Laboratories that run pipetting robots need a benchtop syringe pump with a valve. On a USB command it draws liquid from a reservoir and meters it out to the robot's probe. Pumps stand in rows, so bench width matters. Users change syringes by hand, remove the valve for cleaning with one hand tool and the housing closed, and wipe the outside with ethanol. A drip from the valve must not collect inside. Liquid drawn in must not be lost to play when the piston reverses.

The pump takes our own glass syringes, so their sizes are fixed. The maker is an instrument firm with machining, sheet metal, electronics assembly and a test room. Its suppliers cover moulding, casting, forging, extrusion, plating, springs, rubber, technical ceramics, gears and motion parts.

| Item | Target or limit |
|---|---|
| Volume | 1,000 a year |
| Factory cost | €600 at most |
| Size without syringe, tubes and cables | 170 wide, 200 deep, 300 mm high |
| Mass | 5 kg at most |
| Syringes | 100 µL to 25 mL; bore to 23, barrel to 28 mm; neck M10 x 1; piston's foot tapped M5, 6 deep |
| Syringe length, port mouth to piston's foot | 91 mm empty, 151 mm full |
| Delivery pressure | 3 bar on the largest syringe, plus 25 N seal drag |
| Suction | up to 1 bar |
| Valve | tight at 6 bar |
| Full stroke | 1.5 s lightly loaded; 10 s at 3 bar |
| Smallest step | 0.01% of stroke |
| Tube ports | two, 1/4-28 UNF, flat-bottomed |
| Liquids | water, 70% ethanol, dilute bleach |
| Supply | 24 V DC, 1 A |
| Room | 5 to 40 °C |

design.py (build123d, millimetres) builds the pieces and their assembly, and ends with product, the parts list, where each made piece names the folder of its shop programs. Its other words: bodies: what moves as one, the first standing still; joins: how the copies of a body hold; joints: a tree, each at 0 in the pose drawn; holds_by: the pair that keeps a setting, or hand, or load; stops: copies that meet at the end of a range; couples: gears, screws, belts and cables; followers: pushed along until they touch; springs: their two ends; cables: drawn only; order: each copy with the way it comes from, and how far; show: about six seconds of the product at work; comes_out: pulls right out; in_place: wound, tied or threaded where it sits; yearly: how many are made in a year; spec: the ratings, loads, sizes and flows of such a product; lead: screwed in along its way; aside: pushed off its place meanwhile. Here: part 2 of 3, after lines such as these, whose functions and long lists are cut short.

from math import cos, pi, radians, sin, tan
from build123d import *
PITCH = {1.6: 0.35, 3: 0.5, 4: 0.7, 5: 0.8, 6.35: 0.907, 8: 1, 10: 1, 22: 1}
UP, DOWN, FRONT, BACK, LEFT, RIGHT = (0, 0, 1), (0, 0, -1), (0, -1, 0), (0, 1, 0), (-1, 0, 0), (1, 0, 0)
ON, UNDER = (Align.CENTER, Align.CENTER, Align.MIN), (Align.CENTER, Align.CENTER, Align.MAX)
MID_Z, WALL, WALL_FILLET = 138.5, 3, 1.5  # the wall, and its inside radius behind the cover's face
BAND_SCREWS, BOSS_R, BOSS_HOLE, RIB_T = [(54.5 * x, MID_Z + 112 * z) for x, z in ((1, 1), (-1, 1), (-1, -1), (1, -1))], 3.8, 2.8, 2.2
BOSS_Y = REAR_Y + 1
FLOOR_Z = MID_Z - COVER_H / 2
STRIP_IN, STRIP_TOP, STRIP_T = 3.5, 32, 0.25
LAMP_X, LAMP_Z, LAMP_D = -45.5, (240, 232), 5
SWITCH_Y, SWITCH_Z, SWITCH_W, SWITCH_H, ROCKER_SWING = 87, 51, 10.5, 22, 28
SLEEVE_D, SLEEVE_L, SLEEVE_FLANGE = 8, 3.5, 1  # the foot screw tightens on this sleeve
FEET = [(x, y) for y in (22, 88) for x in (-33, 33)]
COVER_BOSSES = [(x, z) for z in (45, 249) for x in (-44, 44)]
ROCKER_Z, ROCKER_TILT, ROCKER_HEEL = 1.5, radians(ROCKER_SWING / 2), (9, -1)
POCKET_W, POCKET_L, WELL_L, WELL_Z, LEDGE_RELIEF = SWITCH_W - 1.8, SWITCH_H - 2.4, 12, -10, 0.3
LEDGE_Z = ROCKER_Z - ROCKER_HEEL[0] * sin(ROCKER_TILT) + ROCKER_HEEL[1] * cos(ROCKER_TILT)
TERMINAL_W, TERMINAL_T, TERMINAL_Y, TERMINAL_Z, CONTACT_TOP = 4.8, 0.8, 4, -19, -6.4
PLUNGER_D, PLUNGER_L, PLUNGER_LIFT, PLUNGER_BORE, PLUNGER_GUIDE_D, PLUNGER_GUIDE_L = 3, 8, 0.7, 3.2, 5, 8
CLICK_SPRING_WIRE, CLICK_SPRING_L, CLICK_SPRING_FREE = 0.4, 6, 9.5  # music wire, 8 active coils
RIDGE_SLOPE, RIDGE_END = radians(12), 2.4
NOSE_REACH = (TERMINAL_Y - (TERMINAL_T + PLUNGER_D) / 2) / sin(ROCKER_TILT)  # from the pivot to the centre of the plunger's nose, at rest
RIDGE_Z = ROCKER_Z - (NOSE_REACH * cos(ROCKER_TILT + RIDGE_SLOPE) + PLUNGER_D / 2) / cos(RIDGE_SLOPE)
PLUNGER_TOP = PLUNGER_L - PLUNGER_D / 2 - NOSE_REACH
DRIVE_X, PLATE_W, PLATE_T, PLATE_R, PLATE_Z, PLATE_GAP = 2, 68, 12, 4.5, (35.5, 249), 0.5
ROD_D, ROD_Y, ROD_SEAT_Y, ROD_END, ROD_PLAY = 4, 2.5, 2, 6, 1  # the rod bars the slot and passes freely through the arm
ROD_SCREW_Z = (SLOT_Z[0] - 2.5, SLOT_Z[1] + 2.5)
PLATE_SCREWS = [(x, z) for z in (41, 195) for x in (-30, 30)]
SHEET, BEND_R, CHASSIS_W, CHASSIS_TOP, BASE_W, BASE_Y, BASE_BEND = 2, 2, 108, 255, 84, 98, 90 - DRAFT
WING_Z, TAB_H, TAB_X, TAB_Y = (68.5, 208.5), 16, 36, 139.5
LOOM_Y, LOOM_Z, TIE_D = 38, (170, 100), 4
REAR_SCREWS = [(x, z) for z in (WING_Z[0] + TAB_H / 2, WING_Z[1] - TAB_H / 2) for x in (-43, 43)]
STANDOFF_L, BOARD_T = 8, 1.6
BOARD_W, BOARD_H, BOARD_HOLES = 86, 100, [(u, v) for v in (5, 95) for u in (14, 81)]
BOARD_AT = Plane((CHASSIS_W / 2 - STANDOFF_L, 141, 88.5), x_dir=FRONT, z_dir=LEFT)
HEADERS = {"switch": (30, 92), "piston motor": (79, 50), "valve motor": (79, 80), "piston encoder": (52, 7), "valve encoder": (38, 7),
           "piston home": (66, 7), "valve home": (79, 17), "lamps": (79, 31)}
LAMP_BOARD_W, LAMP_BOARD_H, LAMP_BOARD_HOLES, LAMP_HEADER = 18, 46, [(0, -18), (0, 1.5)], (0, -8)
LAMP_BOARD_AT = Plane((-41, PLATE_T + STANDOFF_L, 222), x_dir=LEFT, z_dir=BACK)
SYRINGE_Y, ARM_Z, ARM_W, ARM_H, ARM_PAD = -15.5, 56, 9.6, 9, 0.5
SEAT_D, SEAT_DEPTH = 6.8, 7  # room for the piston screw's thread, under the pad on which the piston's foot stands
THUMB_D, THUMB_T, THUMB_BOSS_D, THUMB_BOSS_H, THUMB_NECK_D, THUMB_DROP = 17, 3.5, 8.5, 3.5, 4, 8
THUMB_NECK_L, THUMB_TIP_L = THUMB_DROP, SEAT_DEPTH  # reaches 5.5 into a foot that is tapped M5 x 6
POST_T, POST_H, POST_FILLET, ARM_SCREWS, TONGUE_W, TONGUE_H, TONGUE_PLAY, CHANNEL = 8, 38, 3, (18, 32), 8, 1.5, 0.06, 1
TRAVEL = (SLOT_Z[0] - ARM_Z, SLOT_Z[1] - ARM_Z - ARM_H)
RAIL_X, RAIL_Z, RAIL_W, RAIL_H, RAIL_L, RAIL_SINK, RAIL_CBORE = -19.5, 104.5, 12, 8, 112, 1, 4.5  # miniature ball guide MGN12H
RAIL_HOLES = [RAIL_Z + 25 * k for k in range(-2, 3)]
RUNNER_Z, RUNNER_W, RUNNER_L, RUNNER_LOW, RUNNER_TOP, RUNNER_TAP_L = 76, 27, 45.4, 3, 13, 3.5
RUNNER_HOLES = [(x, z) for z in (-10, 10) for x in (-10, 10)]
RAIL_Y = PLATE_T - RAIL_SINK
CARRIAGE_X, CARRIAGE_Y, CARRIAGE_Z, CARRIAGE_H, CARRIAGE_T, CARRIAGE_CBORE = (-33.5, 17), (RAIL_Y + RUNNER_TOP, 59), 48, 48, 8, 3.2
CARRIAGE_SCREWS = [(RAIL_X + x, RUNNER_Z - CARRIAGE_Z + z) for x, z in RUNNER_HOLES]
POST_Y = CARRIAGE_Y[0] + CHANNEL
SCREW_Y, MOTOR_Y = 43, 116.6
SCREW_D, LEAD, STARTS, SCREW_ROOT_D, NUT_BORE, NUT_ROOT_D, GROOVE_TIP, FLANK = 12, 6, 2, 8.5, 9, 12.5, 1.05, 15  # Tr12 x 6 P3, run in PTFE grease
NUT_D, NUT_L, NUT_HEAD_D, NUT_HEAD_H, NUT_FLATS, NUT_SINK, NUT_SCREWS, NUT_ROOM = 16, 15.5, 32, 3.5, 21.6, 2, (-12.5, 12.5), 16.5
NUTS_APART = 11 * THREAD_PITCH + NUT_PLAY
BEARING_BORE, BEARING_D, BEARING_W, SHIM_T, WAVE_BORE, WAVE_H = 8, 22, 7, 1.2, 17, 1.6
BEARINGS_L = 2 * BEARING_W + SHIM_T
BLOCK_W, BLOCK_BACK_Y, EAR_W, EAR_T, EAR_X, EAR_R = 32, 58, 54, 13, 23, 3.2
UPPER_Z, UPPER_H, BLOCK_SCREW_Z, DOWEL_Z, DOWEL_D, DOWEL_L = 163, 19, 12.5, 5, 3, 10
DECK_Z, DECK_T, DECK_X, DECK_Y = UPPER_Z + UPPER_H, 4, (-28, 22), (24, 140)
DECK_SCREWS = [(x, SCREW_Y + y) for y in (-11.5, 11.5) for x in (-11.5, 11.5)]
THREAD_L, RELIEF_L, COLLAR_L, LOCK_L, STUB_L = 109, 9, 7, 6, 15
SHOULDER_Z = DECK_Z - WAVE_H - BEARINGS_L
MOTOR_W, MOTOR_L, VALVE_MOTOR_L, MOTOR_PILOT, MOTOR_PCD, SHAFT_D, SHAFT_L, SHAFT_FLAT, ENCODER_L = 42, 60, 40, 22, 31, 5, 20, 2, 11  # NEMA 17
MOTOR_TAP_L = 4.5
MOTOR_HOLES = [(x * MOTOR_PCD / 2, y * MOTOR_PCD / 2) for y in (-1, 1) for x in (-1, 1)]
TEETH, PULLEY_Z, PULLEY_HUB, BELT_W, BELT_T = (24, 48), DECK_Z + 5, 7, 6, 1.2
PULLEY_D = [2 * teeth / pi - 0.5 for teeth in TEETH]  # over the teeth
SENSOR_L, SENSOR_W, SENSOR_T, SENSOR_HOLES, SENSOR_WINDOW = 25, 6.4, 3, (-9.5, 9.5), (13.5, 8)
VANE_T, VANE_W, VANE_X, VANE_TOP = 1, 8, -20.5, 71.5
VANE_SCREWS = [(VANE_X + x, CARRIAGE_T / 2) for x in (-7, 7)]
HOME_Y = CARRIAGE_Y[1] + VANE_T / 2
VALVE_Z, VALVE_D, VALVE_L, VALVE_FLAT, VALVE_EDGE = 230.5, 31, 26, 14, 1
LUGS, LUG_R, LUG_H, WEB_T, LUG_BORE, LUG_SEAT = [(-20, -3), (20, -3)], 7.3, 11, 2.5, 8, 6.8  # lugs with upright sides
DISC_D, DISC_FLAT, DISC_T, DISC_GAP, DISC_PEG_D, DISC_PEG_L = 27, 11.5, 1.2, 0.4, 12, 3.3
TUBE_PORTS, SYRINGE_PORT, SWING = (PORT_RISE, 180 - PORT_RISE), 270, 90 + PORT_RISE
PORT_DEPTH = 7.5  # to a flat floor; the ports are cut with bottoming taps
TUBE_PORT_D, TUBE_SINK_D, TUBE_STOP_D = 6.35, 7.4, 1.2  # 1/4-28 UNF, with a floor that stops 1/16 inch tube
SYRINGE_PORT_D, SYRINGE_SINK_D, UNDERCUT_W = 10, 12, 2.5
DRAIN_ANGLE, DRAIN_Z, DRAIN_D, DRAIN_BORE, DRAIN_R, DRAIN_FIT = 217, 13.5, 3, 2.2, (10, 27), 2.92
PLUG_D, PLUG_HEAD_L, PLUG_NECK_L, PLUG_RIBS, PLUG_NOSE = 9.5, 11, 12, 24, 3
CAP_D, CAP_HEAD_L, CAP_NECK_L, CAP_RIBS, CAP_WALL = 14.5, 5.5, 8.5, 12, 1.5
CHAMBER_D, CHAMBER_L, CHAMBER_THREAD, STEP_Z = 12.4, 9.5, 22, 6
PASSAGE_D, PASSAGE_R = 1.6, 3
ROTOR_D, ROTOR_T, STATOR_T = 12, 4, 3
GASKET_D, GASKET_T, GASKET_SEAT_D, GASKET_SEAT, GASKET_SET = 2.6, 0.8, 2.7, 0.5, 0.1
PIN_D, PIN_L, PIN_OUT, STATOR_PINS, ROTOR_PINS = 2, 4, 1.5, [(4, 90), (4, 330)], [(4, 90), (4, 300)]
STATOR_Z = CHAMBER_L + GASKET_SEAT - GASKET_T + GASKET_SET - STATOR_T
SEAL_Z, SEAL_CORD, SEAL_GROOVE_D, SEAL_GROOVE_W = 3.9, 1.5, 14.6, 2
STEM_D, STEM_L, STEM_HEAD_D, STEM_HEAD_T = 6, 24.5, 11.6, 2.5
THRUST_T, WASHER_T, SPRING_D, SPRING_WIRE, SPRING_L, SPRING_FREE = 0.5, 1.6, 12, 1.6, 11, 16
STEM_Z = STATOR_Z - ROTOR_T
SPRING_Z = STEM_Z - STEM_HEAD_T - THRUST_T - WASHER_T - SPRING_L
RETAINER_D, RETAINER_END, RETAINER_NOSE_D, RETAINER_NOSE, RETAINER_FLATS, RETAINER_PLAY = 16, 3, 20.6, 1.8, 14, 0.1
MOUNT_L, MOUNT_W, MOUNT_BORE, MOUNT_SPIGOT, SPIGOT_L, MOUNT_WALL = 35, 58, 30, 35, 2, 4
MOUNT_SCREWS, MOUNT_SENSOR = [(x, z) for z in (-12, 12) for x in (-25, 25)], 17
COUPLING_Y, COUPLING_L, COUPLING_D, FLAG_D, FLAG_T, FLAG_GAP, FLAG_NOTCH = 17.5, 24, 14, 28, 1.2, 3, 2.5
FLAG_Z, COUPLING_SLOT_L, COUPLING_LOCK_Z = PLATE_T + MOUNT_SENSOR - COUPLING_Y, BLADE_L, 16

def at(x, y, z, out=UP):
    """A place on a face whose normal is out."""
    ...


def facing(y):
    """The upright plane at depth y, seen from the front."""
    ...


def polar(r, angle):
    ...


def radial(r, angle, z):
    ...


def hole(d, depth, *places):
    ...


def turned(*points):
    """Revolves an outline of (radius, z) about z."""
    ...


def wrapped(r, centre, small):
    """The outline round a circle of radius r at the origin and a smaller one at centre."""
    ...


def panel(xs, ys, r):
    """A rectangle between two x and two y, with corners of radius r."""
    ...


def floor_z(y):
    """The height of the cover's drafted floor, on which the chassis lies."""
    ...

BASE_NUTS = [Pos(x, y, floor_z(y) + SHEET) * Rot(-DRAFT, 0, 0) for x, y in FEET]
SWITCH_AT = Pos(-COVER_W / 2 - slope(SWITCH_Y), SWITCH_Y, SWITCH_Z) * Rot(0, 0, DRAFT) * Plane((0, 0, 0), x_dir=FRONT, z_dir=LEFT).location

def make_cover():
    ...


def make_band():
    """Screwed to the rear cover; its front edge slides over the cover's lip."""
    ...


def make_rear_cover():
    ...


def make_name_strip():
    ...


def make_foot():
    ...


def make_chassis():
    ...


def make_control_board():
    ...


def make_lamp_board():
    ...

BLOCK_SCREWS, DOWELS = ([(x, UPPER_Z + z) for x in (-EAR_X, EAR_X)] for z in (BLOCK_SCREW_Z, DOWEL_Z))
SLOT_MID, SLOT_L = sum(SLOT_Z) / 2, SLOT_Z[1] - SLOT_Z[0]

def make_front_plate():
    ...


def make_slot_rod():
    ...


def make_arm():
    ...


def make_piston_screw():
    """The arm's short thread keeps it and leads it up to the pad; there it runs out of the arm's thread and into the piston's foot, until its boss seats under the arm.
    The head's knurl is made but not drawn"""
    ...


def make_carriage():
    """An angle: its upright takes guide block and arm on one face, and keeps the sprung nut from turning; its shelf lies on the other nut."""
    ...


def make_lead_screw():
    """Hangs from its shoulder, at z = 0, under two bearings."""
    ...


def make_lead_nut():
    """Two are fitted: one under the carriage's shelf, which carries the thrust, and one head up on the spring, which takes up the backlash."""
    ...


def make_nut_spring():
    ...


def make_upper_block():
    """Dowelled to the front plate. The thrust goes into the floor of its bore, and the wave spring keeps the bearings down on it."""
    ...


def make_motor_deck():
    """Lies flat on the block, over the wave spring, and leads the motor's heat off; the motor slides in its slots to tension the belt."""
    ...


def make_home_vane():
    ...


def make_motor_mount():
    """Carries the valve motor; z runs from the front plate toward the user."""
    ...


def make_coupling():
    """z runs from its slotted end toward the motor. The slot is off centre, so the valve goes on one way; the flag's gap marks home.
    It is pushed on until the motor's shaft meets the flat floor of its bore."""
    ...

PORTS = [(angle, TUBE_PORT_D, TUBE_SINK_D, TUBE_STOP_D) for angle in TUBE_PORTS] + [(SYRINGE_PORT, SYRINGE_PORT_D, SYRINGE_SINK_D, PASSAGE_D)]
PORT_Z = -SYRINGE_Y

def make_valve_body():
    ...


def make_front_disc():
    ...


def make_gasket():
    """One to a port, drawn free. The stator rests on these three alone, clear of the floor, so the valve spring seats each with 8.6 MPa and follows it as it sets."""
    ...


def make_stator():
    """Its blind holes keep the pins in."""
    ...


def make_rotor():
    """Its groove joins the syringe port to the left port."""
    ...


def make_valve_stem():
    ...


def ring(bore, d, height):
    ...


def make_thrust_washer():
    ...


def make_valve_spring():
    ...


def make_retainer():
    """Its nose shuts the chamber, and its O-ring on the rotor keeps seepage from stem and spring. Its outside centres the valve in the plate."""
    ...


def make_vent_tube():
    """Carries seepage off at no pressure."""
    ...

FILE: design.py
def make_port_plug():
    """1/4-28 UNF; its nose, at z = 0, seals on the port's floor."""
    top = PLUG_NECK_L + PLUG_HEAD_L
    with BuildPart() as plug:
        add(turned((1.4, 0), (2.55, 0), (2.55, PLUG_NOSE), (TUBE_PORT_D / 2, PLUG_NOSE), (TUBE_PORT_D / 2, PLUG_NECK_L), (PLUG_D / 2, PLUG_NECK_L),
                   (PLUG_D / 2 - 0.2, top - 0.7), (PLUG_D / 2 - 0.9, top), (2.2, top), (1.5, top - 0.5), (0, top - 0.5), (0, top - 3), (1.2, top - 3)))
        with Locations((0, 0, PLUG_NECK_L)):
            with PolarLocations(PLUG_D / 2 + 0.1, PLUG_RIBS, 180 / PLUG_RIBS):
                Cone(0.35, 0.6, PLUG_HEAD_L, align=ON, mode=Mode.SUBTRACT)
    return plug.part


def make_syringe_plug():
    """M10 x 1 shipping plug; its nose, at z = 0, bears on the port's floor."""
    top, r, rim = CAP_NECK_L + CAP_HEAD_L, SYRINGE_PORT_D / 2, CAP_D / 2 - 0.5
    with BuildPart() as plug:
        add(turned((0, 0), (r - 0.7, 0), (r - 0.7, PLUG_NOSE), (r, PLUG_NOSE), (r, CAP_NECK_L), (rim, CAP_NECK_L), (rim - 0.1, top), (rim - CAP_WALL, top),
                   (rim - CAP_WALL - 0.1, CAP_NECK_L + CAP_WALL), (r - 1.8, CAP_NECK_L + CAP_WALL), (r - 2, CAP_WALL), (0, CAP_WALL)))
        with Locations((0, 0, CAP_NECK_L)):
            with PolarLocations(rim - 0.3, CAP_RIBS):
                Cone(0.8, 0.7, CAP_HEAD_L, align=ON)
    return plug.part


# Bought parts

def make_screw(d, length, head_d, head_h, key, crown=0.3):
    with BuildPart() as screw:
        add(turned((0, -length), (0.39 * d, -length), (d / 2, 0.12 * d - length), (d / 2, 0), (head_d / 2, 0), (head_d / 2, head_h - min(crown, 0.85 * head_h)),
                   (head_d / 2 - crown, head_h), (0, head_h)))
        with BuildSketch(Plane.XY.offset(head_h)):
            RegularPolygon(key / 2, 6, major_radius=False)
        extrude(amount=-0.55 * head_h, mode=Mode.SUBTRACT)
    return screw.part


def make_headless(d, length, key, head_d=None):
    """A set screw, or with head_d a countersunk screw; z = 0 is its top."""
    r = d / 2
    with BuildPart() as screw:
        add(turned((0, 0), *([(head_d / 2, 0), (r, r - head_d / 2)] if head_d else [(r, 0)]), (r, 0.12 * d - length), (0.39 * d, -length), (0, -length)))
        with BuildSketch():
            RegularPolygon(key / 2, 6, major_radius=False)
        extrude(amount=-d / 2, mode=Mode.SUBTRACT)
    return screw.part


def make_tapping_screw():
    with BuildPart() as screw:
        add(turned((0, -9.5), (0.35, -9.5), (1.75, -6.7), (1.75, 0), (3.3, 0), (3.3, 1.7), (2.25, 2.9), (0, 2.9)))
        with Locations((0, 0, 2.9)), PolarLocations(0, 2, angular_range=180):
            Box(3.6, 0.8, 1.5, align=UNDER, mode=Mode.SUBTRACT)
    return screw.part


def make_clinch_nut():
    return turned((2, -0.9), (2.7, -0.9), (2.7, 0), (3.95, 0), (3.95, 2), (2, 2))


def make_foot_sleeve():
    return turned((2.15, 0), (SLEEVE_D / 2, 0), (SLEEVE_D / 2, -SLEEVE_L), (6, -SLEEVE_L), (6, -SLEEVE_L - SLEEVE_FLANGE), (2.15, -SLEEVE_L - SLEEVE_FLANGE))


def make_lock_nut():
    with BuildPart() as nut:
        with BuildSketch():
            RegularPolygon(6.5, 6, major_radius=False)
        extrude(amount=4)
        add(turned((4, 0), (6.5, 0), (7.6, 0.9), (7.6, 3.1), (6.5, 4), (4, 4)), mode=Mode.INTERSECT)
    return nut.part


def make_pin(d, length, chamfered=0.2):
    return turned((0, 0), (d / 2 - chamfered, 0), (d / 2, chamfered), (d / 2, length - chamfered), (d / 2 - chamfered, length), (0, length))


def make_outer_ring():
    r = BEARING_D / 2
    return turned((6.3, 0.3), (r - 2, 0.3), (r - 2, 0), (r, 0), (r, BEARING_W), (r - 2, BEARING_W), (r - 2, BEARING_W - 0.3), (6.3, BEARING_W - 0.3))


def rail_section(out=0):
    with BuildSketch() as section:
        Rectangle(RAIL_W + 2 * out, RAIL_H + out, align=(Align.CENTER, Align.MIN))
        with Locations((-RAIL_W / 2, 5.5), (RAIL_W / 2, 5.5)):
            Circle(1.2 - out, mode=Mode.SUBTRACT)
    return section.sketch


def make_guide_rail():
    with BuildPart() as rail:
        extrude(rail_section(), RAIL_L / 2, both=True)
        for d, depth in ((6, RAIL_CBORE), (3.5, RAIL_H)):
            hole(d, depth, *[at(0, RAIL_H, z - RAIL_Z, BACK) for z in RAIL_HOLES])
    return rail.part


def make_guide_block():
    with BuildPart() as block:
        with BuildSketch():
            add(panel((-RUNNER_W / 2, RUNNER_W / 2), (RUNNER_LOW, RUNNER_TOP), 0.5))
            add(rail_section(0.03), mode=Mode.SUBTRACT)
        extrude(amount=RUNNER_L / 2, both=True)
        hole(3, RUNNER_TAP_L + 0.5, *[at(x, RUNNER_TOP, z, BACK) for x, z in RUNNER_HOLES])
    return block.part


def make_motor(length):
    """z = 0 is the mounting face; the encoder is at the rear end and both plugs lie toward +x."""
    with BuildPart() as motor:
        Box(MOTOR_W, MOTOR_W, length, align=UNDER)
        chamfer(motor.edges().filter_by(Axis.Z), 4)
        Cylinder(MOTOR_PILOT / 2, 2, align=ON)
        with Locations((0, 0, -length)):
            Cylinder(16, ENCODER_L, align=UNDER)
        with Locations((MOTOR_W / 2, 0, 6 - length), (16, 0, -length - ENCODER_L / 2)):
            Box(10, 14, 7)
        hole(SHAFT_D + 0.1, 22, (0, 0, 2))
        hole(3, MOTOR_TAP_L, *[(x, y, 0) for x, y in MOTOR_HOLES])
    return motor.part


def make_motor_shaft():
    with BuildPart() as shaft:
        add(Pos(0, 0, -20) * make_pin(SHAFT_D, SHAFT_L + 20, 0.4))
        with Locations((SHAFT_FLAT, 0, 5)):
            Box(SHAFT_D, SHAFT_D, SHAFT_L, align=(Align.MIN, Align.CENTER, Align.MIN), mode=Mode.SUBTRACT)
    return shaft.part


def make_pulley(d):
    r, flange, top = d / 2, d / 2 + 1.5, PULLEY_HUB + BELT_W + 2
    with BuildPart() as pulley:
        add(turned((SHAFT_D / 2, 0), (8, 0), (8, PULLEY_HUB - 1), (flange, PULLEY_HUB - 1), (flange, PULLEY_HUB), (r, PULLEY_HUB), (r, top - 1), (flange, top - 1),
                   (flange, top), (SHAFT_D / 2, top)))
        hole(3, 8, at(8, 0, 3, RIGHT))
    return pulley.part


def make_belt():
    with BuildPart() as belt:
        with BuildSketch():
            for out, mode in ((BELT_T, Mode.ADD), (0, Mode.SUBTRACT)):
                add(wrapped(PULLEY_D[1] / 2 + out, (0, MOTOR_Y - SCREW_Y), PULLEY_D[0] / 2 + out), mode=mode)
        extrude(amount=BELT_W)
    return belt.part


def make_sensor():
    """Its flange lies on z = 0 and its fork points to -z."""
    with BuildPart() as sensor:
        Box(SENSOR_L, SENSOR_W, SENSOR_T, align=ON)
        Box(12, SENSOR_W, 11, align=UNDER)
        with Locations((0, 0, -2.5)):
            Box(3.4, SENSOR_W, 11, align=UNDER, mode=Mode.SUBTRACT)
        hole(3.3, SENSOR_T, *[(x, 0, SENSOR_T) for x in SENSOR_HOLES])
    return sensor.part


LAMP_L = PLATE_T + STANDOFF_L


def make_lamp():
    with BuildPart() as lamp:
        Cylinder(1.5, 4.2, align=ON)
        fillet(lamp.edges().sort_by(Axis.Z)[-1], 1.4)
        Cylinder(1.9, 1, align=ON)
        with GridLocations(2.54, 1, 2, 1):
            Box(0.5, 0.5, LAMP_L + BOARD_T, align=UNDER)
    return lamp.part


def make_lamp_holder():
    with BuildPart() as holder:
        Cylinder(LAMP_D / 2, LAMP_L, align=UNDER)
        hole(3.8, 1, (0, 0, 0))
        hole(0.8, LAMP_L, (-1.27, 0, 0), (1.27, 0, 0))
    return holder.part


def make_switch():
    with BuildPart() as switch:
        Box(SWITCH_W + 1.5, SWITCH_H + 6, 0.6, align=ON)
        Box(SWITCH_W, SWITCH_H, 5, align=ON)
        fillet(switch.edges().group_by(Axis.Z)[-1].filter_by(Axis.X), 1)
        Box(SWITCH_W, SWITCH_H, 12, align=UNDER)
        with Locations((0, 0, -WALL - 0.05)):  # barbs behind the wall
            Box(6, SWITCH_H + 1.2, 1.5, align=UNDER)
        with Locations((0, 0, LEDGE_Z)):  # off, the rocker's heel lies on its ledge; on, the contact stops it just short of the other
            Box(POCKET_W, POCKET_L, 10, align=ON, mode=Mode.SUBTRACT)
            Box(POCKET_W, POCKET_L / 2, LEDGE_RELIEF, align=(Align.CENTER, Align.MIN, Align.MAX), mode=Mode.SUBTRACT)
        with Locations((0, 0, WELL_Z)):
            Box(POCKET_W, WELL_L, 10, align=ON, mode=Mode.SUBTRACT)
            with Locations((0, -TERMINAL_Y), (0, TERMINAL_Y)):
                Box(TERMINAL_W, TERMINAL_T, 10, align=UNDER, mode=Mode.SUBTRACT)
        with Locations(Rot(0, 90, 0) * Pos(-ROCKER_Z, 0, 0)):
            Cylinder(1.05, SWITCH_W, mode=Mode.SUBTRACT)
    return switch.part


def make_rocker():
    """Turns about x."""
    heel, low = ROCKER_HEEL
    with BuildPart() as rocker:
        with BuildSketch(Plane.YZ):
            with BuildLine():
                Polyline((-7, 7), (-heel, 2), (-heel, low), (0, -3), (heel, low), (heel, 2), (7, 7))
                ThreePointArc((7, 7), (0, 5.3), (-7, 7))
            make_face()
        extrude(amount=SWITCH_W / 2 - 1.1, both=True)
        Cylinder(1, SWITCH_W - 0.4, rotation=(0, 90, 0))
        Cylinder(PLUNGER_GUIDE_D / 2, PLUNGER_GUIDE_L, align=UNDER)  # guide for spring and plunger
        hole(PLUNGER_BORE, PLUNGER_GUIDE_L + PLUNGER_TOP + CLICK_SPRING_L, at(0, 0, -PLUNGER_GUIDE_L, DOWN))
    return rocker.part


def make_rocker_plunger():
    """Its nose snaps over the blade's greased ridge and lands against the fixed contact, which it joins to the blade."""
    with BuildPart() as plunger:
        with Locations((0, 0, -NOSE_REACH)):
            Cylinder(PLUNGER_D / 2, PLUNGER_L - PLUNGER_D / 2, align=ON)
            Sphere(PLUNGER_D / 2)
    return plunger.part


def make_rocker_spring():
    return ring(PLUNGER_D - 2 * CLICK_SPRING_WIRE, PLUNGER_D, CLICK_SPRING_L)


def make_contact_blade():
    """One terminal, bent over to a ridge under the rocker's pivot."""
    back = TERMINAL_Y + TERMINAL_T / 2
    with BuildPart() as blade:
        with BuildSketch(Plane.YZ):
            with BuildLine():
                FilletPolyline((back, TERMINAL_Z), *[(y, RIDGE_Z - abs(y) * tan(RIDGE_SLOPE)) for y in (back, 0, -RIDGE_END)], radius=1.5 * TERMINAL_T)
                offset(amount=TERMINAL_T, side=Side.LEFT)
            make_face()
        extrude(amount=TERMINAL_W / 2, both=True)
    return blade.part


def make_fixed_contact():
    with BuildPart() as contact:
        with Locations((0, -TERMINAL_Y, TERMINAL_Z)):
            Box(TERMINAL_W, TERMINAL_T, CONTACT_TOP - TERMINAL_Z, align=ON)
    return contact.part


DRIVE = Pos(DRIVE_X, 0, 0)
VALVE = Pos(DRIVE_X, 0, VALVE_Z) * Plane.XZ.location
MOUNT = Pos(0, PLATE_T, 0) * VALVE
VALVE_MOTOR = MOUNT * Pos(0, 0, -MOUNT_L)
PISTON_MOTOR = DRIVE * Pos(0, MOTOR_Y, DECK_Z) * Rot(0, 0, -90)
COUPLING = Plane((DRIVE_X, COUPLING_Y, VALVE_Z), x_dir=UP, z_dir=BACK).location
PULLEYS = [DRIVE * Pos(0, MOTOR_Y, PULLEY_Z) * Rot(0, 0, 90), DRIVE * Pos(0, SCREW_Y, PULLEY_Z)]
SENSORS = [DRIVE * Pos(VANE_X, HOME_Y, DECK_Z + DECK_T) * Rot(0, 0, 90), DRIVE * Pos(0, PLATE_T + MOUNT_SENSOR, VALVE_Z + MOTOR_W / 2) * Rot(0, 0, 90)]
CARRIAGE = DRIVE * Pos(0, 0, CARRIAGE_Z)
NUT = CARRIAGE * Pos(0, SCREW_Y, 0)
PLUGS = [VALVE * radial(VALVE_D / 2 - PORT_DEPTH, angle, PORT_Z) for angle, *_ in PORTS]
ROCKER = SWITCH_AT * Pos(0, 0, ROCKER_Z) * Rot(ROCKER_SWING / 2, 0, 0)

if __name__ == "__main__":
    m3, m4_short, m4_arm, m4, m4_long = make_screw(3, 8, 5.5, 3, 2.5), *[make_screw(4, length, 7, 4, 3) for length in (12, 14, 16, 20)]
    button, tapping, set_screw, rod_screw = make_screw(4, 8, 7.6, 2.2, 2.5, 2.1), make_tapping_screw(), make_headless(3, 4, 1.5), make_headless(1.6, 5, 0.9, 3.2)
    clinch, standoff, pin, dowel = make_clinch_nut(), ring(3, 4.2, STANDOFF_L), make_pin(PIN_D, PIN_L), make_pin(DOWEL_D, DOWEL_L, 0.3)
    outer_ring, inner_ring, lead_nut = make_outer_ring(), ring(BEARING_BORE, 12.5, BEARING_W), make_lead_nut()
    shaft, sensor, gasket = make_motor_shaft(), make_sensor(), make_gasket()
    foot, sleeve, plug, lamp, holder = make_foot(), make_foot_sleeve(), make_port_plug(), make_lamp(), make_lamp_holder()
    assembly = Compound(children=[
        Location() * make_chassis(),  # Chassis-1
        *[place * clinch for place in BASE_NUTS],  # Clinch nut
        *[at(x, TAB_Y - SHEET, z, FRONT) * clinch for x, z in REAR_SCREWS],  # Clinch nut
        *[BOARD_AT.location * Pos(u, v, -STANDOFF_L) * standoff for u, v in BOARD_HOLES],  # Standoff
        *[LAMP_BOARD_AT.location * Pos(u, v, -STANDOFF_L) * standoff for u, v in LAMP_BOARD_HOLES],  # Standoff
        BOARD_AT.location * make_control_board(),  # Control board-1
        LAMP_BOARD_AT.location * make_lamp_board(),  # Lamp board-1
        *[BOARD_AT.location * Pos(u, v, BOARD_T) * m3 for u, v in BOARD_HOLES],  # Board screw
        *[LAMP_BOARD_AT.location * Pos(u, v, BOARD_T) * m3 for u, v in LAMP_BOARD_HOLES],  # Board screw
        *[Pos(LAMP_X, 0, z) * Plane.XZ.location * holder for z in LAMP_Z],  # Lamp holder
        Pos(LAMP_X, 1, LAMP_Z[0]) * Plane.XZ.location * lamp,  # Green lamp-1
        Pos(LAMP_X, 1, LAMP_Z[1]) * Plane.XZ.location * lamp,  # Red lamp-1
        Location() * make_cover(),  # Cover-1
        Location() * make_band(),  # Band-1
        Location() * make_rear_cover(),  # Rear cover-1
        facing(STRIP_T + 0.1).location * make_name_strip(),  # Name strip-1
        *[at(x, PLATE_T + SHEET, z, BACK) * tapping for x, z in COVER_BOSSES],  # Cover screw
        *[at(x, TAB_Y + WALL, z, BACK) * button for x, z in REAR_SCREWS],  # Rear screw
        *[at(x, BOSS_Y + WALL, z, BACK) * tapping for x, z in BAND_SCREWS],  # Band screw
        *[Pos(x, y, 0) * foot for x, y in FEET],  # Foot
        *[Pos(x, y, FLOOR_Z) * sleeve for x, y in FEET],  # Foot sleeve
        *[at(x, y, FLOOR_Z - SLEEVE_L - SLEEVE_FLANGE, DOWN) * m4_short for x, y in FEET],  # Foot screw
        SWITCH_AT * make_switch(),  # Power switch-1
        SWITCH_AT * make_contact_blade(),  # Contact blade-1
        SWITCH_AT * make_fixed_contact(),  # Fixed contact-1
        ROCKER * make_rocker(),  # Rocker-1
        ROCKER * make_rocker_plunger(),  # Rocker plunger-1
        ROCKER * Pos(0, 0, PLUNGER_TOP) * make_rocker_spring(),  # Rocker spring-1
        DRIVE * make_front_plate(),  # Front plate-1
        *[DRIVE * at(x, PLATE_T + SHEET, z, BACK) * button for x, z in PLATE_SCREWS],  # Plate screw
        DRIVE * Pos(0, ROD_Y, SLOT_MID) * make_slot_rod(),  # Slot rod-1
        *[DRIVE * at(0, 0, z, FRONT) * rod_screw for z in ROD_SCREW_Z],  # Rod screw
        DRIVE * Pos(0, 0, UPPER_Z) * make_upper_block(),  # Upper block-1
        *[DRIVE * at(x, PLATE_T + EAR_T, z, BACK) * m4_long for x, z in BLOCK_SCREWS],  # Block screw
        *[DRIVE * at(x, PLATE_T - DOWEL_L / 2, z, BACK) * dowel for x, z in DOWELS],  # Dowel
        DRIVE * Pos(RAIL_X, RAIL_Y, RAIL_Z) * make_guide_rail(),  # Guide rail-1
        DRIVE * Pos(RAIL_X, RAIL_Y, RUNNER_Z) * make_guide_block(),  # Guide block-1
        *[DRIVE * at(RAIL_X, RAIL_Y + RAIL_H - RAIL_CBORE, z, BACK) * m3 for z in RAIL_HOLES],  # Rail screw
        *[DRIVE * Pos(0, SCREW_Y, SHOULDER_Z + z) * outer_ring for z in (0, BEARING_W + SHIM_T)],  # Bearing outer ring
        *[DRIVE * Pos(0, SCREW_Y, SHOULDER_Z + z) * inner_ring for z in (0, BEARING_W + SHIM_T)],  # Bearing inner ring
        DRIVE * Pos(0, SCREW_Y, SHOULDER_Z + BEARING_W) * ring(BEARING_BORE + 0.1, 14, SHIM_T),  # Bearing shim-1
        DRIVE * Pos(0, SCREW_Y, DECK_Z - WAVE_H) * ring(WAVE_BORE, BEARING_D - 0.2, WAVE_H),  # Wave spring-1
        DRIVE * Pos(0, SCREW_Y, SHOULDER_Z) * make_lead_screw(),  # Lead screw-1
        DRIVE * Pos(0, SCREW_Y, SHOULDER_Z + BEARINGS_L) * make_lock_nut(),  # Lock nut, thread lock-1
        DRIVE * Pos(0, 0, DECK_Z) * make_motor_deck(),  # Motor deck-1
        *[DRIVE * Pos(x, y, DECK_Z + DECK_T) * m3 for x, y in DECK_SCREWS],  # Deck screw
        PISTON_MOTOR * make_motor(MOTOR_L),  # Stepper motor-1
        PISTON_MOTOR * Rot(0, 0, 180) * shaft,  # Motor shaft-1
        VALVE_MOTOR * make_motor(VALVE_MOTOR_L),  # Valve motor-1
        VALVE_MOTOR * Rot(0, 0, 90) * shaft,  # Valve motor shaft-1
        *[PISTON_MOTOR * Pos(x, y, DECK_T) * m3 for x, y in MOTOR_HOLES],  # Motor screw
        *[VALVE_MOTOR * Pos(x, y, MOUNT_WALL) * m3 for x, y in MOTOR_HOLES],  # Motor screw
        PULLEYS[0] * make_pulley(PULLEY_D[0]),  # Motor pulley-1
        PULLEYS[1] * make_pulley(PULLEY_D[1]),  # Screw pulley-1
        *[place * at(SHAFT_FLAT + 4, 0, 3, RIGHT) * set_screw for place in PULLEYS],  # Pulley set screw
        DRIVE * Pos(0, SCREW_Y, PULLEY_Z + PULLEY_HUB + 0.5) * make_belt(),  # Belt-1
        *[place * sensor for place in SENSORS],  # Home sensor
        *[place * Pos(x, 0, SENSOR_T) * m3 for place in SENSORS for x in SENSOR_HOLES],  # Sensor screw
        CARRIAGE * make_carriage(),  # Carriage-1
        *[CARRIAGE * at(x, CARRIAGE_Y[0] + CARRIAGE_T - CARRIAGE_CBORE, z, BACK) * m3 for x, z in CARRIAGE_SCREWS],  # Carriage screw
        NUT * lead_nut,  # Lead nut-1
        NUT * Pos(0, 0, NUTS_APART) * Rot(180, 0, 0) * lead_nut,  # Lead nut-2
        NUT * Pos(0, 0, CARRIAGE_T) * make_nut_spring(),  # Nut spring-1

        *[NUT * at(x, 0, -NUT_HEAD_H, DOWN) * m3 for x in NUT_SCREWS],  # Nut screw
        CARRIAGE * facing(CARRIAGE_Y[1] + VANE_T).location * make_home_vane(),  # Home vane-1
        *[CARRIAGE * at(x, CARRIAGE_Y[1] + VANE_T, z, BACK) * m3 for x, z in VANE_SCREWS],  # Vane screw
        DRIVE * Pos(0, 0, ARM_Z) * make_arm(),  # Arm-1
        *[DRIVE * at(0, POST_Y - POST_T, ARM_Z + z, FRONT) * m4_arm for z in ARM_SCREWS],  # Arm screw
        DRIVE * Pos(0, SYRINGE_Y, ARM_Z - THUMB_DROP) * make_piston_screw(),  # Piston screw-1
        MOUNT * make_motor_mount(),  # Motor mount-1
        *[MOUNT * at(x, y, -EAR_T, DOWN) * m4_long for x, y in MOUNT_SCREWS],  # Mount screw
        COUPLING * make_coupling(),  # Coupling-1
        COUPLING * at(SHAFT_FLAT + 4, 0, COUPLING_LOCK_Z, RIGHT) * set_screw,  # Coupling set screw-1
        VALVE * make_valve_body(),  # Valve body-1
        VALVE * Pos(0, 0, VALVE_L - DISC_T) * make_front_disc(),  # Front disc-1
        VALVE * radial(DRAIN_R[0], DRAIN_ANGLE, DRAIN_Z) * make_vent_tube(),  # Vent tube-1
        *[VALVE * Pos(*polar(*place), CHAMBER_L - PIN_OUT) * pin for place in STATOR_PINS],  # Stator pin
        *[VALVE * Pos(*polar(PASSAGE_R, angle), STATOR_Z + STATOR_T - GASKET_SET / 2) * gasket for angle, *_ in PORTS],  # Gasket
        VALVE * Pos(0, 0, STATOR_Z) * make_stator(),  # Stator-1
        VALVE * Pos(0, 0, STEM_Z) * make_rotor(),  # Rotor-1
        VALVE * Pos(0, 0, STEM_Z) * make_valve_stem(),  # Valve stem-1
        *[VALVE * Pos(*polar(*place), STEM_Z + PIN_OUT - PIN_L) * pin for place in ROTOR_PINS],  # Rotor pin
        VALVE * Pos(0, 0, STEM_Z - STEM_HEAD_T - THRUST_T) * make_thrust_washer(),  # Thrust washer-1
        VALVE * Pos(0, 0, SPRING_Z + SPRING_L) * ring(6.4, 12, WASHER_T),  # Spring washer-1
        VALVE * Pos(0, 0, SPRING_Z) * make_valve_spring(),  # Valve spring-1
        VALVE * make_retainer(),  # Retainer-1
        VALVE * Pos(0, 0, SEAL_Z) * Torus((ROTOR_D + SEAL_CORD) / 2, SEAL_CORD / 2),  # Rotor O-ring-1
        *[VALVE * Pos(x, y, LUG_SEAT) * m4 for x, y in LUGS],  # Valve screw
        *[place * plug for place in PLUGS[:2]],  # Port plug
        PLUGS[2] * make_syringe_plug(),  # Syringe plug-1
    ])


def made(name, material, finish, **more):
    return {name: {"folder": name.lower().replace(" ", "_"), "material": material, "finish": finish, **more}}


def bought(what, *names, **more):
    return {name: {"bought": what, **more} for name in names}


def thread(male, d, start, end):
    return {"male": male, "d": d, "pitch": PITCH[d], "from": list(start), "to": list(end)}


def copies(name, *numbers):
    return [f"{name}-{n}" for n in numbers]


def put(way, travel, *names):
    return {"put": list(names), "from": list(way), "travel": travel}


def way_of(place, local=UP):
    return list((place * Pos(local)).position - place.position)


def spot(place, x=0, y=0, z=0):
    return list((place * Pos(x, y, z)).position)


def lead(start, way, header, *by, d=3, pin=0):
    """A cable from a part to its header on the control board."""
    u, v = HEADERS[header]
    return {"d": d, "finish": "black plastic", "through": [["frame", start, list(way)], *[["frame", list(p), list(w)] for p, w in by],
                                                           ["frame", spot(BOARD_AT.location, u + pin, v, BOARD_T), list(RIGHT)]]}


def loom(k):
    """The way of its k-th cable: down the left wing and across the base, clear of belt and carriage. The cable ties are left out"""
    y = 2.2 * (k - 1)
    return [*[((SHEET + 1.5 - CHASSIS_W / 2, LOOM_Y + y, z), DOWN) for z in LOOM_Z], *[((x, 72 + y, floor_z(72) + SHEET + 2), RIGHT) for x in (-20, 20)], ((34, 70 + y, 70), UP)]


def unscrew(act, joint, grip, degrees, place, seats, breakaway):
    return {"act": act, "joint": joint, "from": 0, "to": degrees, "grip": grip, "at": place, "hold": "Cover-1", "by": [[grip, seat] for seat in seats],
            "curve": [[0, breakaway], [45, 10], [degrees, 3]], "source": "worked"}


def screw_in(act, mate, port, degrees, tight):
    """The last quarter turn squeezes the mate's PTFE tip or ferrule on the port's floor."""
    return {"act": act, "mate": mate, "from": 0, "to": degrees, "grip": "Valve body-1", "at": spot(port), "hold": "Valve body-1", "by": ["squeeze of the tip on the port's floor"],
            "curve": [[0, 5], [degrees - 90, 10], [degrees, tight]], "source": "worked"}


THRUST = 150  # N: 3 bar on the 25 mL piston, and the drag of its seal
ALUMINIUM, STAINLESS, WHITE, TAN = "aluminium 6061-T6", "stainless steel 303", "#eeeeea paint", "#b9a888 plastic"
STEPPER = "stepper motor NEMA 17 x 60 with 3.3 V encoder, 24 V 2 A 0.65 N m"
VALVE_STEPPER = "stepper motor NEMA 17 x 40 with 3.3 V encoder, 24 V 1.5 A 0.42 N m"
SWITCH = f"snap-in rocker switch 24 V 6 A, 5 N (its spring {CLICK_SPRING_WIRE} x {PLUNGER_D} x {CLICK_SPRING_FREE} free, 1.85 N/mm)"
GUIDE = "miniature linear ball guide MGN12H, stainless, preloaded, rail 112 long"
MOTOR_THREADS = [thread(False, 3, (x, y, 0), (x, y, -MOTOR_TAP_L)) for x, y in MOTOR_HOLES]
PULLEY_THREADS = [thread(False, 3, (8, 0, 3), (SHAFT_D / 2, 0, 3))]
DEGREES_A_MM = 360 / LEAD * TEETH[1] / TEETH[0]  # of the motor
PLUG_OUT = [360 * (PORT_DEPTH - PLUG_NOSE + 0.5) / PITCH[d] for _, d, *_ in PORTS]
THUMB_TIP_Z = THUMB_NECK_L + THUMB_TIP_L - THUMB_DROP  # above the arm's underside, with the piston screw run back
THUMB_OUT, THUMB_BITES, THUMB_TIGHT = (360 * mm / PITCH[5] for mm in (-THUMB_TIP_Z, ARM_H + ARM_PAD - THUMB_TIP_Z, THUMB_DROP))
SCREW_OUT, VALVE_PULL = 360 * 10 / PITCH[4], STEM_L - STEM_Z

product = {
    "name": "Benchtop syringe pump with valve",
    "yearly": 1000,
    "pieces": {
        **made("Cover", "ABS", WHITE), **made("Band", "ABS", "#252668 paint"), **made("Rear cover", "ABS", WHITE),
        **made("Name strip", "PET", "#b4b6ba plastic"), **made("Foot", "TPE", "#d4d4d0 plastic"),
        **made("Chassis", "galvanised steel DX51D", "zinc steel"),
        **made("Control board", "FR4", "green plastic"), **made("Lamp board", "FR4", "green plastic"),
        **made("Front plate", ALUMINIUM, WHITE), **made("Slot rod", STAINLESS, "chrome"),
        **made("Upper block", ALUMINIUM, "aluminium"), **made("Carriage", ALUMINIUM, "aluminium"), **made("Motor mount", ALUMINIUM, "aluminium"),
        **made("Motor deck", "aluminium 5052-H32", "aluminium"), **made("Home vane", "stainless steel 304", "stainless steel"),
        **made("Lead screw", STAINLESS, "stainless steel", threads=[thread(True, 8, (0, 0, BEARINGS_L + LOCK_L), (0, 0, BEARINGS_L - 1.5))]),
        **made("Lead nut", "acetal (POM)", "black plastic"), **made("Nut spring", "stainless steel 304", "stainless steel"),
        **made("Arm", "stainless steel 316", "#77766e stainless steel", threads=[thread(False, 5, (0, SYRINGE_Y, 0), (0, SYRINGE_Y, ARM_H + ARM_PAD - SEAT_DEPTH))]),
        **made("Piston screw", STAINLESS, "stainless steel", threads=[thread(True, 5, (0, 0, THUMB_NECK_L + THUMB_TIP_L), (0, 0, THUMB_NECK_L))]),
        **made("Coupling", STAINLESS, "stainless steel"),
        **made("Valve body", "PEEK", TAN, threads=[thread(False, CHAMBER_THREAD, (0, 0, 0), (0, 0, STEP_Z - RETAINER_NOSE + 0.2))] + [
            thread(False, d, (*polar(VALVE_D / 2, angle), PORT_Z), (*polar(VALVE_D / 2 - PORT_DEPTH + 1.5 * PITCH[d], angle), PORT_Z)) for angle, d, *_ in PORTS]),
        **made("Front disc", "PEEK", TAN), **made("Vent tube", "stainless steel 316", "stainless steel"),
        **made("Gasket", "PTFE", "white plastic"), **made("Thrust washer", "PTFE", "white plastic"),
        **made("Valve stem", STAINLESS, "stainless steel"), **made("Valve spring", "stainless steel 304", "stainless steel"),
        **made("Retainer", "PEEK", TAN, threads=[thread(True, CHAMBER_THREAD, (0, 0, STEP_Z - RETAINER_NOSE), (0, 0, 0.3))]),
        **made("Port plug", "PP", "#f4f4f0 plastic", threads=[thread(True, TUBE_PORT_D, (0, 0, PLUG_NOSE), (0, 0, PLUG_NECK_L))]),
        **made("Syringe plug", "LDPE", "#e6c400 plastic", threads=[thread(True, SYRINGE_PORT_D, (0, 0, PLUG_NOSE), (0, 0, CAP_NECK_L))]),
        # Stator and rotor are no stock parts: a ceramics maker sinters them to these sizes and laps their faces flat to 0.6 micron
        **bought("lapped alumina valve disc, three ports", "Stator", material="ceramic", finish="#f0ead8 plastic", grams=1.2),
        **bought("lapped alumina valve disc, grooved", "Rotor", material="ceramic", finish="#f0ead8 plastic", grams=1.7),
        **bought("ORING 12x1.5", "Rotor O-ring", material="rubber EPDM"),
        **bought(STEPPER, "Stepper motor", finish="blackened steel", grams=520, threads=MOTOR_THREADS), **bought(STEPPER, "Motor shaft", finish="steel"),
        **bought(VALVE_STEPPER, "Valve motor", finish="blackened steel", grams=300, threads=MOTOR_THREADS), **bought(VALVE_STEPPER, "Valve motor shaft", finish="steel"),
        # Pulleys and belt are drawn without their teeth
        **bought("timing pulley 2GT, 24 teeth, bore 5", "Motor pulley", material="aluminium", finish="aluminium", threads=PULLEY_THREADS),
        **bought("timing pulley 2GT, 48 teeth, bore 5", "Screw pulley", material="aluminium", finish="aluminium", threads=PULLEY_THREADS),
        **bought("toothed belt 220-2GT-6", "Belt", material="rubber", finish="black rubber"),
        **bought(GUIDE, "Guide rail", material="stainless steel 420", finish="stainless steel"),
        **bought(GUIDE, "Guide block", material="stainless steel 420", finish="stainless steel", grams=54,
                 threads=[thread(False, 3, (x, RUNNER_TOP, z), (x, RUNNER_TOP - RUNNER_TAP_L, z)) for x, z in RUNNER_HOLES]),
        **bought("support washer DIN 988 8 x 14 x 1.2", "Bearing shim", material="spring steel", finish="steel"),
        # The wave spring is drawn as a plain ring of its fitted height
        **bought("wave spring 22 x 17 of two nested turns for a 608 bearing, 2.8 free, 160 N at 1.6", "Wave spring", material="spring steel", finish="steel", grams=0.8),
        **bought("BEARING 608", "Bearing outer ring", "Bearing inner ring"),
        **bought("slotted optical sensor 3.3 V with leads", "Home sensor", finish="black plastic", grams=2),
        **bought(SWITCH, "Power switch", "Rocker", finish="black plastic", grams=3),
        **bought(SWITCH, "Contact blade", "Fixed contact", "Rocker plunger", material="brass C260", finish="silver"),
        **bought(SWITCH, "Rocker spring", material="spring steel", finish="steel"),
        **bought("LED 3 mm green 5 mA", "Green lamp", finish="#0c8a56 plastic", grams=0.2), **bought("LED 3 mm red 5 mA", "Red lamp", finish="#701018 plastic", grams=0.2),
        **bought("nylon LED spacer 5 x 20", "Lamp holder", material="PA6", finish="black plastic"),
        **bought("ISO4762 M3x8", "Board screw", "Deck screw", "Motor screw", "Sensor screw", "Vane screw", "Rail screw", "Carriage screw", "Nut screw"),
        **bought("ISO4762 M4x12", "Foot screw", finish="stainless steel"), **bought("ISO4762 M4x14", "Arm screw", finish="stainless steel"),
        **bought("ISO4762 M4x16", "Valve screw", finish="stainless steel"),
        **bought("ISO4762 M4x20", "Block screw", "Mount screw"), **bought("ISO7380 M4x8", "Rear screw", "Plate screw"),
        # Set screws and the lock nut go in with thread-locking compound, which no join names
        **bought("ISO4026 M3x4", "Pulley set screw", "Coupling set screw", finish="stainless steel"),
        **bought("countersunk socket screw M1.6 x 5, stainless", "Rod screw", material="stainless steel 304", finish="stainless steel",
                 threads=[thread(True, 1.6, (0, 0, -0.8), (0, 0, -5))]),
        **bought("TAPPING 3.5x9.5", "Cover screw", "Band screw"),
        **bought("thin nut ISO 8675 M8 x 1", "Lock nut, thread lock", finish="zinc steel", threads=[thread(False, 8, (0, 0, 0), (0, 0, 4))]),
        **bought("CLINCH M4", "Clinch nut"), **bought("STANDOFF M3x8", "Standoff"), **bought("ISO2338 3x10", "Dowel"),
        **bought("flanged spacer 4.3 x 8 x 3.5, flange 12 x 1", "Foot sleeve", material="stainless steel 304", finish="stainless steel"),
        **bought("ISO7089 M6", "Spring washer", finish="stainless steel"), **bought("ISO2338 2x4", "Stator pin", "Rotor pin", material="stainless steel 316", finish="stainless steel"),
    },
    "bodies": {
        "frame": ["Chassis-1"],  # with the valve, which pulls off once its two screws are out
        "piston motor": ["Motor shaft-1", "Motor pulley-1", "Pulley set screw-1"],
        "lead screw": ["Lead screw-1", "Lock nut, thread lock-1", *copies("Bearing inner ring", 1, 2), "Bearing shim-1", "Screw pulley-1", "Pulley set screw-2"],
        "carriage": ["Carriage-1", "Guide block-1", *copies("Carriage screw", 1, 2, 3, 4), *copies("Lead nut", 1, 2), *copies("Nut screw", 1, 2), "Nut spring-1",
                     "Home vane-1", *copies("Vane screw", 1, 2), "Arm-1", *copies("Arm screw", 1, 2)],
        "piston screw": ["Piston screw-1"],
        # These turn together but are not fast: the blade slides out of the coupling, and blade and pins have 6 degrees of play each way
        "rotor": ["Valve motor shaft-1", "Coupling-1", "Coupling set screw-1", "Valve stem-1", *copies("Rotor pin", 1, 2), "Rotor-1"],
        "left screw": ["Valve screw-1"], "right screw": ["Valve screw-2"],
        "rocker": ["Rocker-1", "Rocker spring-1"], "rocker plunger": ["Rocker plunger-1"],
        "right plug": ["Port plug-1"], "left plug": ["Port plug-2"], "syringe plug": ["Syringe plug-1"],
    },
    "joins": [
        *[[name, "Chassis-1", "press"] for name in copies("Clinch nut", *range(1, 9)) + copies("Standoff", *range(1, 7))],
        *[[name, "Front plate-1", "press"] for name in copies("Dowel", 1, 2)],
        *[[name, "Valve body-1", "press"] for name in ("Front disc-1", "Vent tube-1", *copies("Stator pin", 1, 2))],
        *[[name, "Valve stem-1", "press"] for name in copies("Rotor pin", 1, 2)],
        ["Green lamp-1", "Lamp board-1", "solder"], ["Red lamp-1", "Lamp board-1", "solder"],
        ["Name strip-1", "Cover-1", "glue"], ["Power switch-1", "Cover-1", "snap"],
    ],
    "joints": [
        {"name": "motor", "type": "hinge", "on": "frame", "moves": "piston motor", "at": spot(PULLEYS[0]), "axis": DOWN, "range": [mm * DEGREES_A_MM for mm in TRAVEL]},
        {"name": "screw", "type": "hinge", "on": "frame", "moves": "lead screw", "at": spot(PULLEYS[1]), "axis": DOWN},
        {"name": "lift", "type": "slide", "on": "frame", "moves": "carriage", "at": spot(DRIVE, RAIL_X, RAIL_Y + RAIL_H / 2, RUNNER_Z), "axis": UP, "range": TRAVEL},
        {"name": "select", "type": "hinge", "on": "frame", "moves": "rotor", "at": spot(VALVE), "axis": FRONT},
        *[{"name": name, "type": "screw", "on": "frame", "moves": name, "at": spot(VALVE, x, y), "axis": FRONT, "pitch": PITCH[4], "range": [0, SCREW_OUT], "comes_out": True}
          for name, (x, y) in zip(("left screw", "right screw"), LUGS)],
        {"name": "clamp", "type": "screw", "on": "carriage", "moves": "piston screw", "at": [DRIVE_X, SYRINGE_Y, ARM_Z], "axis": UP, "pitch": PITCH[5], "range": [THUMB_OUT, THUMB_TIGHT],
         "comes_out": True, "holds_by": ["Piston screw-1", "Arm-1"]},  # past THUMB_BITES its nut is the piston's foot; it comes out downward, through the arm's thread
        {"name": "power", "type": "hinge", "on": "frame", "moves": "rocker", "at": spot(ROCKER), "axis": way_of(ROCKER, LEFT), "range": [0, ROCKER_SWING],
         "holds_by": ["Rocker plunger-1", "Contact blade-1"]},
        {"name": "click", "type": "slide", "on": "rocker", "moves": "rocker plunger", "at": spot(ROCKER, z=PLUNGER_TOP), "axis": way_of(ROCKER), "range": [0, PLUNGER_LIFT]},
        *[{"name": name, "type": "screw", "on": "frame", "moves": name, "at": spot(place), "axis": way_of(place), "pitch": PITCH[port[1]], "range": [0, out], "comes_out": True}
          for name, place, port, out in zip(("right plug", "left plug", "syringe plug"), PLUGS, PORTS, PLUG_OUT)],
    ],
    "couples": [{"follows": "screw", "drive": "motor", "between": ["Screw pulley-1", "Motor pulley-1"], "belt": "Belt-1"},
                {"follows": "lift", "drive": "screw", "ratio": LEAD / 360, "starts": STARTS, "between": ["Lead nut-1", "Lead screw-1"]}],
    "stops": [*[{"joint": "lift", "at": end, "between": ["Arm-1", "Front plate-1"]} for end in TRAVEL],
              {"joint": "clamp", "at": THUMB_TIGHT, "between": ["Piston screw-1", "Arm-1"]},
              {"joint": "power", "at": 0, "between": ["Rocker-1", "Power switch-1"]},
              {"joint": "power", "at": ROCKER_SWING, "between": ["Rocker plunger-1", "Fixed contact-1"]}],
    "followers": [{"joint": "click", "between": ["Rocker plunger-1", "Contact blade-1"], "toward": -1}],
    "springs": [{"copy": "Rocker spring-1", "from": ["rocker plunger", spot(ROCKER, z=PLUNGER_TOP)], "to": ["rocker", spot(ROCKER, z=PLUNGER_TOP + CLICK_SPRING_L)]}],
    "order": [
        {"put": ["Chassis-1"]},
        # Nuts and standoffs are pressed into the flat blank, before it is bent
        put(UP, 10, *copies("Clinch nut", 1, 2, 3, 4)), put(FRONT, 10, *copies("Clinch nut", 5, 6, 7, 8)),
        put(RIGHT, 12, *copies("Standoff", 1, 2, 3, 4)), put(FRONT, 12, *copies("Standoff", 5, 6)),
        put(LEFT, 20, "Control board-1"), put(LEFT, 115, *copies("Board screw", 1, 2, 3, 4)),
        {"group": "lamps", "steps": [{"put": ["Lamp board-1"]}, put(FRONT, 10, *copies("Lamp holder", 1, 2)), put(FRONT, 30, "Green lamp-1", "Red lamp-1")]},
        put(BACK, 30, "@lamps"), put(BACK, 15, *copies("Board screw", 5, 6)),
        {"group": "carriage", "steps": [
            {"put": ["Carriage-1"]}, put(DOWN, 20, "Lead nut-1"), put(DOWN, 12, *copies("Nut screw", 1, 2)), put(BACK, 10, "Home vane-1"), put(BACK, 12, *copies("Vane screw", 1, 2)),
            put(FRONT, 10, "Arm-1"), put(FRONT, 20, *copies("Arm screw", 1, 2)), put(UP, 90, "Slot rod-1")]},
        {"group": "valve drive", "steps": [
            {"put": ["Motor mount-1"]}, put(BACK, 30, "Valve motor-1", "Valve motor shaft-1"), put(FRONT, 40, *copies("Motor screw", 5, 6, 7, 8)),
            put(FRONT, 35, "Coupling-1"), put(UP, 25, "Coupling set screw-1"), put(UP, 15, "Home sensor-2"), put(UP, 12, *copies("Sensor screw", 3, 4))]},
        {"group": "drive", "steps": [
            {"put": ["Front plate-1"]}, put(BACK, 10, *copies("Dowel", 1, 2)), put(BACK, 10, "Guide rail-1", "Guide block-1"), put(BACK, 15, *copies("Rail screw", 3, 4, 5)),
            {**put(BACK, 15, *copies("Rail screw", 1, 2)), "aside": {"Guide block-1": [0, 0, TRAVEL[1]]}},
            put(BACK, 45, "@carriage"), put(BACK, 12, *copies("Carriage screw", 1, 2, 3, 4)), put(FRONT, 10, *copies("Rod screw", 1, 2)),
            put(UP, 45, "Nut spring-1"), put(UP, 35, "Lead nut-2"), put(BACK, 10, "Upper block-1"), put(BACK, 25, *copies("Block screw", 1, 2)),
            # The sprung nut is held down while the screw goes in; the nut screws are tightened last, with the carriage at the top
            {**put(UP, 145, "Lead screw-1"), "lead": LEAD, "at": spot(PULLEYS[1])},
            put(UP, 40, "Bearing outer ring-1", "Bearing inner ring-1"), put(UP, 35, "Bearing shim-1"), put(UP, 35, "Bearing outer ring-2", "Bearing inner ring-2"),
            put(UP, 25, "Lock nut, thread lock-1"), put(UP, 25, "Wave spring-1"), put(UP, 25, "Motor deck-1"), put(UP, 12, *copies("Deck screw", 1, 2, 3, 4)),
            put(DOWN, 30, "Stepper motor-1", "Motor shaft-1"), put(UP, 12, *copies("Motor screw", 1, 2, 3, 4)),
            # The belt is laid over the flanges with the motor slid forward, and tensioned by sliding it back
            put(UP, 20, "Motor pulley-1", "Screw pulley-1"), put(BACK, 10, "Pulley set screw-1"), put(RIGHT, 10, "Pulley set screw-2"), {"put": ["Belt-1"], "in_place": "wound"},
            put(UP, 15, "Home sensor-1"), put(UP, 12, *copies("Sensor screw", 1, 2)),
            put(BACK, 15, "@valve drive"), put(BACK, 25, *copies("Mount screw", 1, 2, 3, 4))]},
        put(FRONT, 135, "@drive"), put(BACK, 12, *copies("Plate screw", 1, 2, 3, 4)),
        put(FRONT, 130, "Cover-1"), put(BACK, 15, *copies("Cover screw", 1, 2, 3, 4)),
        put(way_of(SWITCH_AT), 25, "Power switch-1", "Contact blade-1", "Fixed contact-1", "Rocker-1", "Rocker spring-1", "Rocker plunger-1"),
        put(DOWN, 10, *copies("Foot", 1, 2, 3, 4)), put(DOWN, 15, *copies("Foot sleeve", 1, 2, 3, 4)), put(DOWN, 30, *copies("Foot screw", 1, 2, 3, 4)),
        {"group": "rear shell", "steps": [{"put": ["Band-1"]}, put(BACK, 10, "Rear cover-1"), put(BACK, 12, *copies("Band screw", 1, 2, 3, 4))]},
        put(BACK, 45, "@rear shell"), put(BACK, 12, *copies("Rear screw", 1, 2, 3, 4)),
        put(FRONT, 5, "Name strip-1"), put(DOWN, 10, "Piston screw-1"),
        {"group": "stem", "steps": [{"put": ["Valve stem-1"]}, put(FRONT, 8, *copies("Rotor pin", 1, 2))]},
        {"group": "retainer", "steps": [{"put": ["Retainer-1"]}, put(FRONT, 8, "Rotor O-ring-1")]},
        {"group": "valve", "steps": [
            {"put": ["Valve body-1"]}, put(FRONT, 8, "Front disc-1"), put(way_of(VALVE * radial(1, DRAIN_ANGLE, 0)), 10, "Vent tube-1"),
            put(BACK, 15, *copies("Stator pin", 1, 2)), put(BACK, 15, *copies("Gasket", 1, 2, 3)), put(BACK, 15, "Stator-1"), put(BACK, 15, "Rotor-1"), put(BACK, 15, "@stem"),
            put(BACK, 25, "Thrust washer-1"), put(BACK, 25, "Spring washer-1"), put(BACK, 25, "Valve spring-1"), put(BACK, 32, "@retainer")]},
        put(FRONT, 25, "@valve"), put(FRONT, 25, *copies("Valve screw", 1, 2)),
        *[put(way_of(place), 12, name) for place, name in zip(PLUGS, ("Port plug-1", "Port plug-2", "Syringe plug-1"))],
    ],
    "show": [{"move": {"power": ROCKER_SWING}, "seconds": 0.4}, {"light": True, "seconds": 0.4}, {"move": {"select": SWING}, "seconds": 0.6},
             {"move": {"motor": 60 * DEGREES_A_MM}, "seconds": 2, "steady": True}, {"move": {"select": 0}, "seconds": 0.6}, {"move": {"motor": 0}, "seconds": 2, "steady": True}],
